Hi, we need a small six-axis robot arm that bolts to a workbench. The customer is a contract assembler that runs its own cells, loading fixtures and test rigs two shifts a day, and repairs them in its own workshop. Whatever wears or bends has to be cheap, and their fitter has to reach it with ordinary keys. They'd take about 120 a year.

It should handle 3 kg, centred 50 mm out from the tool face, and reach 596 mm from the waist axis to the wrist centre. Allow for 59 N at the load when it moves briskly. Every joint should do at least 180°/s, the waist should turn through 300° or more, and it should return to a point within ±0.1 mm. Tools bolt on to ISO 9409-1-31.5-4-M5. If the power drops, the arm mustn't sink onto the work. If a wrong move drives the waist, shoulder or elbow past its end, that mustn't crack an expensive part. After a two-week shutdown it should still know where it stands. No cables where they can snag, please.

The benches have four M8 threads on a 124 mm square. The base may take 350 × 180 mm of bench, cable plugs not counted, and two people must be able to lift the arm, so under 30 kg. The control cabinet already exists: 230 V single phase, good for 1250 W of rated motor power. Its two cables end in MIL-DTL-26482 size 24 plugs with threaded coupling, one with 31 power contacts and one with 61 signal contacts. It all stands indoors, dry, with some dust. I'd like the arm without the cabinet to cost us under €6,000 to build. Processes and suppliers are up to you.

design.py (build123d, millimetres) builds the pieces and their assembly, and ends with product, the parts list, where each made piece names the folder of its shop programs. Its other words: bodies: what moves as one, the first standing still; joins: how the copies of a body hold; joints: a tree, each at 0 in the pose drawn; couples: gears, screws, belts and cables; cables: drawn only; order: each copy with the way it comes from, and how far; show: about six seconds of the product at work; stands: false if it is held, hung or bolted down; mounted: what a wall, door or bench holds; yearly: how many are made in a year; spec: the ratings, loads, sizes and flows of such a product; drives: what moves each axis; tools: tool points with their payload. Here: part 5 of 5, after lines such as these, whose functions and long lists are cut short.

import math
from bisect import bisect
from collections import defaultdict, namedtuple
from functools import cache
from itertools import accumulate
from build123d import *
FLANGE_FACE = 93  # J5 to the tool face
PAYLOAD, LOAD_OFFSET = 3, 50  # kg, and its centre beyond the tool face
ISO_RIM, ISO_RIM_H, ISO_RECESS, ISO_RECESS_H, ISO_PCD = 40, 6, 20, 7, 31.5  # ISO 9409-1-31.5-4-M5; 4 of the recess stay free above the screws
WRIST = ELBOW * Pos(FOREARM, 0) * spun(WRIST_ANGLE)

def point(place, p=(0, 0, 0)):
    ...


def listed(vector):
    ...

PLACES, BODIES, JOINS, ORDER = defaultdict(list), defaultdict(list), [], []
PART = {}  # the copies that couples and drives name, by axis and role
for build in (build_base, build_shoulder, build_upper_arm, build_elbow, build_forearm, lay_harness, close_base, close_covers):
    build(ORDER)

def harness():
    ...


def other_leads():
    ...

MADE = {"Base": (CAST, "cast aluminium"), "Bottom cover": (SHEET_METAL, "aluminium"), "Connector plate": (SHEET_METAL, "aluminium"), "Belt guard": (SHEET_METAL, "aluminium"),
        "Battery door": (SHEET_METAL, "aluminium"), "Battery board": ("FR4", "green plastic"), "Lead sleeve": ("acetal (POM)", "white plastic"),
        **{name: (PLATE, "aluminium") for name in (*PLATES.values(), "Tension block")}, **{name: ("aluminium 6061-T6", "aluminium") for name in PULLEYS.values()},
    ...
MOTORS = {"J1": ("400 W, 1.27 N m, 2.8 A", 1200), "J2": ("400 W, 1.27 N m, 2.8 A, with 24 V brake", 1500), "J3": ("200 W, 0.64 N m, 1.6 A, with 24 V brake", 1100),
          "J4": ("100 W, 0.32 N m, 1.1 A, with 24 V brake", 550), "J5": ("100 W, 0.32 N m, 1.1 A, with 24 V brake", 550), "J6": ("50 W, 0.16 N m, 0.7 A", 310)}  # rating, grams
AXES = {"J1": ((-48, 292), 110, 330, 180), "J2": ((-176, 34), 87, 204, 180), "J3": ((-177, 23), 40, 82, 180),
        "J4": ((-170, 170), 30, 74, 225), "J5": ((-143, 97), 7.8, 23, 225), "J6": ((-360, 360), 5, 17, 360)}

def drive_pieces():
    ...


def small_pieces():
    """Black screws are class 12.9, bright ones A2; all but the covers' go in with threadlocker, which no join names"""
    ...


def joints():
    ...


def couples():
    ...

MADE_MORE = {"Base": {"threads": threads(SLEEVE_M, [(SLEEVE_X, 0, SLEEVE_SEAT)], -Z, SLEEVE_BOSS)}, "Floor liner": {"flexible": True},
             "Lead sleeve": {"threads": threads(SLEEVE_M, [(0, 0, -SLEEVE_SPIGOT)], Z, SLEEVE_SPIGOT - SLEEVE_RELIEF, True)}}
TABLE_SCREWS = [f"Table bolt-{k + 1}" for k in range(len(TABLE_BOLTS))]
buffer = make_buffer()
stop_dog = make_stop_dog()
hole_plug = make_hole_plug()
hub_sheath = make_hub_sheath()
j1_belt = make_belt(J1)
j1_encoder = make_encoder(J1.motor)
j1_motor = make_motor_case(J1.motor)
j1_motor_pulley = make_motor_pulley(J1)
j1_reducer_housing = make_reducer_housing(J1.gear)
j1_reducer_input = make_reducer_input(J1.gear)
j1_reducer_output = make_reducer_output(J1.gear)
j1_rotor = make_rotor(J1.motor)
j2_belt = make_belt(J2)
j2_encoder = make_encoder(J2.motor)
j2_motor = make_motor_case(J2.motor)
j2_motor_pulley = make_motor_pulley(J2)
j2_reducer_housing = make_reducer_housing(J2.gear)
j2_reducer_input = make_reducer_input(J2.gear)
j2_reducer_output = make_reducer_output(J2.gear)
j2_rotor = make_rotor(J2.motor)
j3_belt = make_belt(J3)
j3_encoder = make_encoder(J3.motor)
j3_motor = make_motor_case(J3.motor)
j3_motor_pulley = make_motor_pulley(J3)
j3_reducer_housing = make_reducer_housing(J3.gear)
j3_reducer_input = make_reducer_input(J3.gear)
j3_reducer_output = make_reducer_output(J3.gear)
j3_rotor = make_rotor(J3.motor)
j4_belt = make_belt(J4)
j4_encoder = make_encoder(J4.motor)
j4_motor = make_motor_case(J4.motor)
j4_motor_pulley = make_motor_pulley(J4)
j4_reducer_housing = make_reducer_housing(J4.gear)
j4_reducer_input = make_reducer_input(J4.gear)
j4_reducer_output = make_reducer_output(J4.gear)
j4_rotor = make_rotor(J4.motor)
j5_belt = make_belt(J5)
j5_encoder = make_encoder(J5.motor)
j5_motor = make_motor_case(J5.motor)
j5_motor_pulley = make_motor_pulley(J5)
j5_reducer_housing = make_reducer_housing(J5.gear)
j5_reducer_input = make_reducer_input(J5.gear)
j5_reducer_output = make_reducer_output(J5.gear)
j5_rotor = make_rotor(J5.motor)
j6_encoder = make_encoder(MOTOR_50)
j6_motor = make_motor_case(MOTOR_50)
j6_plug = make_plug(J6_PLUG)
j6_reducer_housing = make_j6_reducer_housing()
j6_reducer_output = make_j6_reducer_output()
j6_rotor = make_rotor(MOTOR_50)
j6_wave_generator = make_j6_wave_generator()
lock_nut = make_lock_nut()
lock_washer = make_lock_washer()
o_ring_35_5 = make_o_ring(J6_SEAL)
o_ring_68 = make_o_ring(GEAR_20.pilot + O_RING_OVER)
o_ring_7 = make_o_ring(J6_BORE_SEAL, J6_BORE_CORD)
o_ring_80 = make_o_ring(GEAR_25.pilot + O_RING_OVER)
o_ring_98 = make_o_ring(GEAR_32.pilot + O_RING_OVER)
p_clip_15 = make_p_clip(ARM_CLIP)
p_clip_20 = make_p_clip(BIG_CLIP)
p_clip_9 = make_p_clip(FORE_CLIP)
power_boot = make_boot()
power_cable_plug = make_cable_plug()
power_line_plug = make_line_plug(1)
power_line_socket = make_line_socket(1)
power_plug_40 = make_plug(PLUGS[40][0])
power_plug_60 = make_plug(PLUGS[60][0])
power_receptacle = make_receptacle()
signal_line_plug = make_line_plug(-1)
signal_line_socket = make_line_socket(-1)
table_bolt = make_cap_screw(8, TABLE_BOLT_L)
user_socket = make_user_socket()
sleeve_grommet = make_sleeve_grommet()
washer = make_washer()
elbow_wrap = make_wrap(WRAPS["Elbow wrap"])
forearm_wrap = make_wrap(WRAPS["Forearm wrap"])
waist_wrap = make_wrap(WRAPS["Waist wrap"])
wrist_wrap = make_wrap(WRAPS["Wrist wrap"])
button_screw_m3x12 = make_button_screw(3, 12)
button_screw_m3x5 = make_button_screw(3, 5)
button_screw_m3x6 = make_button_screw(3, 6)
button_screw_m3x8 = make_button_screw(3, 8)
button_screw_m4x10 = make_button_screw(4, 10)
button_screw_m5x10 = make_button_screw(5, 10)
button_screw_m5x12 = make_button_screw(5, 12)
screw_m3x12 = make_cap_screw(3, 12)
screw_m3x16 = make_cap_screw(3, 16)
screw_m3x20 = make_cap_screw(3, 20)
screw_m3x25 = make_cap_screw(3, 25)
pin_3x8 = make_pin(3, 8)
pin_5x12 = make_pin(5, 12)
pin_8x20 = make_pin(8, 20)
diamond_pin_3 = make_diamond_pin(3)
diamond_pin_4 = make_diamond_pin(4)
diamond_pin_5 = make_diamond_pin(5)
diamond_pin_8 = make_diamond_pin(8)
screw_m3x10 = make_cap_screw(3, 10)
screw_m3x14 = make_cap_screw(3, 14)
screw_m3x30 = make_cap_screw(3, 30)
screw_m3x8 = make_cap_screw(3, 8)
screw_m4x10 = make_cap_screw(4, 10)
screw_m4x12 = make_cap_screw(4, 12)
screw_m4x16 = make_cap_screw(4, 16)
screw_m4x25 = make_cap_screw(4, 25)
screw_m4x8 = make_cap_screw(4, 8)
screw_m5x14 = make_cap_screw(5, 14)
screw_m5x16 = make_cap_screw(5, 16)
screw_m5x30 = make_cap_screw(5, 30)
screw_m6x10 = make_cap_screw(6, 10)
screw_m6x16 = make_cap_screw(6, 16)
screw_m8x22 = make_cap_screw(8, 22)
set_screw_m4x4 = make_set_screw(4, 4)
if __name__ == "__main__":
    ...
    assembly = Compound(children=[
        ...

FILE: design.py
        *[place * hole_plug for place in PLACES["Hole plug"]],  # Hole plug
        *[place * hub_sheath for place in PLACES["Hub sheath"]],  # Hub sheath
        *[place * j1_belt for place in PLACES["J1 belt"]],  # J1 belt
        *[place * j1_encoder for place in PLACES["J1 encoder"]],  # J1 encoder
        *[place * j1_motor for place in PLACES["J1 motor"]],  # J1 motor
        *[place * j1_motor_pulley for place in PLACES["J1 motor pulley"]],  # J1 motor pulley
        *[place * j1_reducer_housing for place in PLACES["J1 reducer housing"]],  # J1 reducer housing
        *[place * j1_reducer_input for place in PLACES["J1 reducer input"]],  # J1 reducer input
        *[place * j1_reducer_output for place in PLACES["J1 reducer output"]],  # J1 reducer output
        *[place * j1_rotor for place in PLACES["J1 rotor"]],  # J1 rotor
        *[place * j2_belt for place in PLACES["J2 belt"]],  # J2 belt
        *[place * j2_encoder for place in PLACES["J2 encoder"]],  # J2 encoder
        *[place * j2_motor for place in PLACES["J2 motor"]],  # J2 motor
        *[place * j2_motor_pulley for place in PLACES["J2 motor pulley"]],  # J2 motor pulley
        *[place * j2_reducer_housing for place in PLACES["J2 reducer housing"]],  # J2 reducer housing
        *[place * j2_reducer_input for place in PLACES["J2 reducer input"]],  # J2 reducer input
        *[place * j2_reducer_output for place in PLACES["J2 reducer output"]],  # J2 reducer output
        *[place * j2_rotor for place in PLACES["J2 rotor"]],  # J2 rotor
        *[place * j3_belt for place in PLACES["J3 belt"]],  # J3 belt
        *[place * j3_encoder for place in PLACES["J3 encoder"]],  # J3 encoder
        *[place * j3_motor for place in PLACES["J3 motor"]],  # J3 motor
        *[place * j3_motor_pulley for place in PLACES["J3 motor pulley"]],  # J3 motor pulley
        *[place * j3_reducer_housing for place in PLACES["J3 reducer housing"]],  # J3 reducer housing
        *[place * j3_reducer_input for place in PLACES["J3 reducer input"]],  # J3 reducer input
        *[place * j3_reducer_output for place in PLACES["J3 reducer output"]],  # J3 reducer output
        *[place * j3_rotor for place in PLACES["J3 rotor"]],  # J3 rotor
        *[place * j4_belt for place in PLACES["J4 belt"]],  # J4 belt
        *[place * j4_encoder for place in PLACES["J4 encoder"]],  # J4 encoder
        *[place * j4_motor for place in PLACES["J4 motor"]],  # J4 motor
        *[place * j4_motor_pulley for place in PLACES["J4 motor pulley"]],  # J4 motor pulley
        *[place * j4_reducer_housing for place in PLACES["J4 reducer housing"]],  # J4 reducer housing
        *[place * j4_reducer_input for place in PLACES["J4 reducer input"]],  # J4 reducer input
        *[place * j4_reducer_output for place in PLACES["J4 reducer output"]],  # J4 reducer output
        *[place * j4_rotor for place in PLACES["J4 rotor"]],  # J4 rotor
        *[place * j5_belt for place in PLACES["J5 belt"]],  # J5 belt
        *[place * j5_encoder for place in PLACES["J5 encoder"]],  # J5 encoder
        *[place * j5_motor for place in PLACES["J5 motor"]],  # J5 motor
        *[place * j5_motor_pulley for place in PLACES["J5 motor pulley"]],  # J5 motor pulley
        *[place * j5_reducer_housing for place in PLACES["J5 reducer housing"]],  # J5 reducer housing
        *[place * j5_reducer_input for place in PLACES["J5 reducer input"]],  # J5 reducer input
        *[place * j5_reducer_output for place in PLACES["J5 reducer output"]],  # J5 reducer output
        *[place * j5_rotor for place in PLACES["J5 rotor"]],  # J5 rotor
        *[place * j6_encoder for place in PLACES["J6 encoder"]],  # J6 encoder
        *[place * j6_motor for place in PLACES["J6 motor"]],  # J6 motor
        *[place * j6_plug for place in PLACES["J6 plug"]],  # J6 plug
        *[place * j6_reducer_housing for place in PLACES["J6 reducer housing"]],  # J6 reducer housing
        *[place * j6_reducer_output for place in PLACES["J6 reducer output"]],  # J6 reducer output
        *[place * j6_rotor for place in PLACES["J6 rotor"]],  # J6 rotor
        *[place * j6_wave_generator for place in PLACES["J6 wave generator"]],  # J6 wave generator
        *[place * lock_nut for place in PLACES["Lock nut"]],  # Lock nut
        *[place * lock_washer for place in PLACES["Lock washer"]],  # Lock washer
        *[place * o_ring_35_5 for place in PLACES["O-ring 35.5"]],  # O-ring 35.5
        *[place * o_ring_68 for place in PLACES["O-ring 68"]],  # O-ring 68
        *[place * o_ring_7 for place in PLACES["O-ring 7"]],  # O-ring 7
        *[place * o_ring_80 for place in PLACES["O-ring 80"]],  # O-ring 80
        *[place * o_ring_98 for place in PLACES["O-ring 98"]],  # O-ring 98
        *[place * p_clip_15 for place in PLACES["P-clip 15"]],  # P-clip 15
        *[place * p_clip_20 for place in PLACES["P-clip 20"]],  # P-clip 20
        *[place * p_clip_9 for place in PLACES["P-clip 9"]],  # P-clip 9
        *[place * power_boot for place in PLACES["Power boot"]],  # Power boot
        *[place * power_cable_plug for place in PLACES["Power cable plug"]],  # Power cable plug
        *[place * power_line_plug for place in PLACES["Power line plug"]],  # Power line plug
        *[place * power_line_socket for place in PLACES["Power line socket"]],  # Power line socket
        *[place * power_plug_40 for place in PLACES["Power plug 40"]],  # Power plug 40
        *[place * power_plug_60 for place in PLACES["Power plug 60"]],  # Power plug 60
        *[place * power_receptacle for place in PLACES["Power receptacle"]],  # Power receptacle
        *[place * buffer for place in PLACES["Shoulder buffer"]],  # Shoulder buffer
        *[place * power_boot for place in PLACES["Signal boot"]],  # Signal boot
        *[place * power_cable_plug for place in PLACES["Signal cable plug"]],  # Signal cable plug
        *[place * signal_line_plug for place in PLACES["Signal line plug"]],  # Signal line plug
        *[place * signal_line_socket for place in PLACES["Signal line socket"]],  # Signal line socket
        *[place * power_receptacle for place in PLACES["Signal receptacle"]],  # Signal receptacle
        *[place * stop_dog for place in PLACES["Stop dog"]],  # Stop dog
        *[place * table_bolt for place in PLACES["Table bolt"]],  # Table bolt
        *[place * user_socket for place in PLACES["User socket"]],  # User socket
        *[place * sleeve_grommet for place in PLACES["Sleeve grommet"]],  # Sleeve grommet
        *[place * washer for place in PLACES["Washer"]],  # Washer
        *[place * elbow_wrap for place in PLACES["Elbow wrap"]],  # Elbow wrap
        *[place * forearm_wrap for place in PLACES["Forearm wrap"]],  # Forearm wrap
        *[place * waist_wrap for place in PLACES["Waist wrap"]],  # Waist wrap
        *[place * wrist_wrap for place in PLACES["Wrist wrap"]],  # Wrist wrap
        *[place * button_screw_m3x12 for place in PLACES["Button screw M3x12"]],  # Button screw M3x12
        *[place * button_screw_m3x5 for place in PLACES["Button screw M3x5"]],  # Button screw M3x5
        *[place * button_screw_m3x6 for place in PLACES["Button screw M3x6"]],  # Button screw M3x6

        *[place * button_screw_m3x8 for place in PLACES["Button screw M3x8"]],  # Button screw M3x8
        *[place * button_screw_m4x10 for place in PLACES["Button screw M4x10"]],  # Button screw M4x10
        *[place * button_screw_m5x10 for place in PLACES["Button screw M5x10"]],  # Button screw M5x10
        *[place * button_screw_m5x12 for place in PLACES["Button screw M5x12"]],  # Button screw M5x12
        *[place * screw_m3x12 for place in PLACES["Cover screw M3x12"]],  # Cover screw M3x12
        *[place * screw_m3x16 for place in PLACES["Cover screw M3x16"]],  # Cover screw M3x16
        *[place * screw_m3x20 for place in PLACES["Cover screw M3x20"]],  # Cover screw M3x20
        *[place * screw_m3x25 for place in PLACES["Cover screw M3x25"]],  # Cover screw M3x25
        *[place * pin_3x8 for place in PLACES["Pin 3x8"]],  # Pin 3x8
        *[place * pin_5x12 for place in PLACES["Pin 5x12"]],  # Pin 5x12
        *[place * pin_8x20 for place in PLACES["Pin 8x20"]],  # Pin 8x20
        *[place * diamond_pin_3 for place in PLACES["Diamond pin 3"]],  # Diamond pin 3
        *[place * diamond_pin_4 for place in PLACES["Diamond pin 4"]],  # Diamond pin 4
        *[place * diamond_pin_5 for place in PLACES["Diamond pin 5"]],  # Diamond pin 5
        *[place * diamond_pin_8 for place in PLACES["Diamond pin 8"]],  # Diamond pin 8
        *[place * screw_m3x10 for place in PLACES["Screw M3x10"]],  # Screw M3x10
        *[place * screw_m3x12 for place in PLACES["Screw M3x12"]],  # Screw M3x12
        *[place * screw_m3x14 for place in PLACES["Screw M3x14"]],  # Screw M3x14
        *[place * screw_m3x16 for place in PLACES["Screw M3x16"]],  # Screw M3x16
        *[place * screw_m3x20 for place in PLACES["Screw M3x20"]],  # Screw M3x20
        *[place * screw_m3x30 for place in PLACES["Screw M3x30"]],  # Screw M3x30
        *[place * screw_m3x8 for place in PLACES["Screw M3x8"]],  # Screw M3x8
        *[place * screw_m4x10 for place in PLACES["Screw M4x10"]],  # Screw M4x10
        *[place * screw_m4x12 for place in PLACES["Screw M4x12"]],  # Screw M4x12
        *[place * screw_m4x16 for place in PLACES["Screw M4x16"]],  # Screw M4x16
        *[place * screw_m4x25 for place in PLACES["Screw M4x25"]],  # Screw M4x25
        *[place * screw_m4x8 for place in PLACES["Screw M4x8"]],  # Screw M4x8
        *[place * screw_m5x14 for place in PLACES["Screw M5x14"]],  # Screw M5x14
        *[place * screw_m5x16 for place in PLACES["Screw M5x16"]],  # Screw M5x16
        *[place * screw_m5x30 for place in PLACES["Screw M5x30"]],  # Screw M5x30
        *[place * screw_m6x10 for place in PLACES["Screw M6x10"]],  # Screw M6x10
        *[place * screw_m6x16 for place in PLACES["Screw M6x16"]],  # Screw M6x16
        *[place * screw_m8x22 for place in PLACES["Screw M8x22"]],  # Screw M8x22
        *[place * set_screw_m4x4 for place in PLACES["Set screw M4x4"]],  # Set screw M4x4
    ])

product = {
    "name": "R6 six-axis industrial robot arm",
    "yearly": 120,
    "pieces": {name: {"folder": name.lower().replace(" ", "_"), "material": material, "finish": finish, **MADE_MORE.get(name, {})}
               for name, (material, finish) in MADE.items()} | drive_pieces() | small_pieces(),
    "bodies": dict(BODIES),
    "joins": JOINS,
    "joints": joints(),
    "couples": couples(),
    "drives": [{"joint": axis, "by": [PART[axis, "motor"], PART[axis, "rotor"]], "rated": rated, "peak": peak, "speed": speed, "brake": "brake" in MOTORS[axis][0]}
               for axis, (_, rated, peak, speed) in AXES.items()],
    "tools": [{"on": "Tool flange-1", "at": listed(point(WRIST, (FLANGE_FACE + LOAD_OFFSET, 0, 0))), "payload_kg": PAYLOAD}],
    # The cabinet is left out. It holds six servo drivers on 230 V, the 24 V supply, and the safety relay. Its stop button makes the drivers
    # brake the arm, then cuts their power and drops the brakes (stop category 1). Without power, each driver shorts its motor through resistors,
    # which stops J1 and J6 too. While J1 is over 110 degrees from straight ahead, the controller keeps J2 within 90 degrees forward: upper arm and elbow
    # then pass the J1 motor, its lead cover and the base by 20 or more. It keeps forearm and tool out of a box 30 larger than these three.
    # Its rails reach the arm through the two receptacles:
    #   motors   drivers 1 to 6, 230 V three-phase, 9.8, 9.8, 5.6, 3.9, 3.9 and 2.5 A peak: 18 power poles; a lead each, 4 x 0.75 mm2 to J1, J2 and J3, 4 x 0.5 to the others
    #   brakes   24 V 1.2 A, one output each for J2 to J5, 0.3 A, and a common return: 5 power poles; 2 x 0.25 mm2 more in the same leads
    #   earth    7 power poles: 1.5 mm2 to the post in the base, and the fourth core of each motor lead, which earths the motor and the link that carries it
    #   encoders 5 V 0.9 A, and RS-485 from drivers 1 to 6: 24 signal poles and 6 for the screens; a lead each, of three screened pairs
    #   counters 3.6 V 0.5 mA from the cell, by the fused board and its lead, spliced behind the signal receptacle to the third pair of each encoder lead
    #   tool     24 V 1 A, three inputs and three outputs of the controller: 8 signal poles, one lead to the user socket
    # The cabinet holds the mains fuses. The splices of the common cores are not drawn
    "cables": harness() + other_leads(),
    "order": ORDER,
    "show": [{"move": {"J1": 70, "J2": -60, "J3": -20, "J5": -10}, "seconds": 1.4},
             {"move": {"J1": 122, "J2": -100, "J3": -25, "J5": 5, "J6": 180}, "seconds": 1.2},
             {"move": {"J1": 170, "J2": -60, "J3": -70, "J4": 90, "J5": 50, "J6": -180}, "seconds": 1.5},
             {"move": {"J1": 60, "J2": -85, "J3": -30, "J4": -90, "J5": -70, "J6": 90}, "seconds": 1.5},
             {"move": {"J1": 0, "J2": 0, "J3": 0, "J4": 0, "J5": 0, "J6": 0}, "seconds": 1.4}],
    "stands": False,
    "mounted": ["Base-1", *TABLE_SCREWS],
    "spec": {"grams": 22000, "volts": 230, "watts": 1250,
             "loads": [{"on": "Tool flange-1", "newtons": round(2 * PAYLOAD * 9.81), "way": [0, 0, -1]}],  # the payload at 2 g
             "mates": [["Tool flange-1", f"PCD {ISO_PCD}"]]},
}
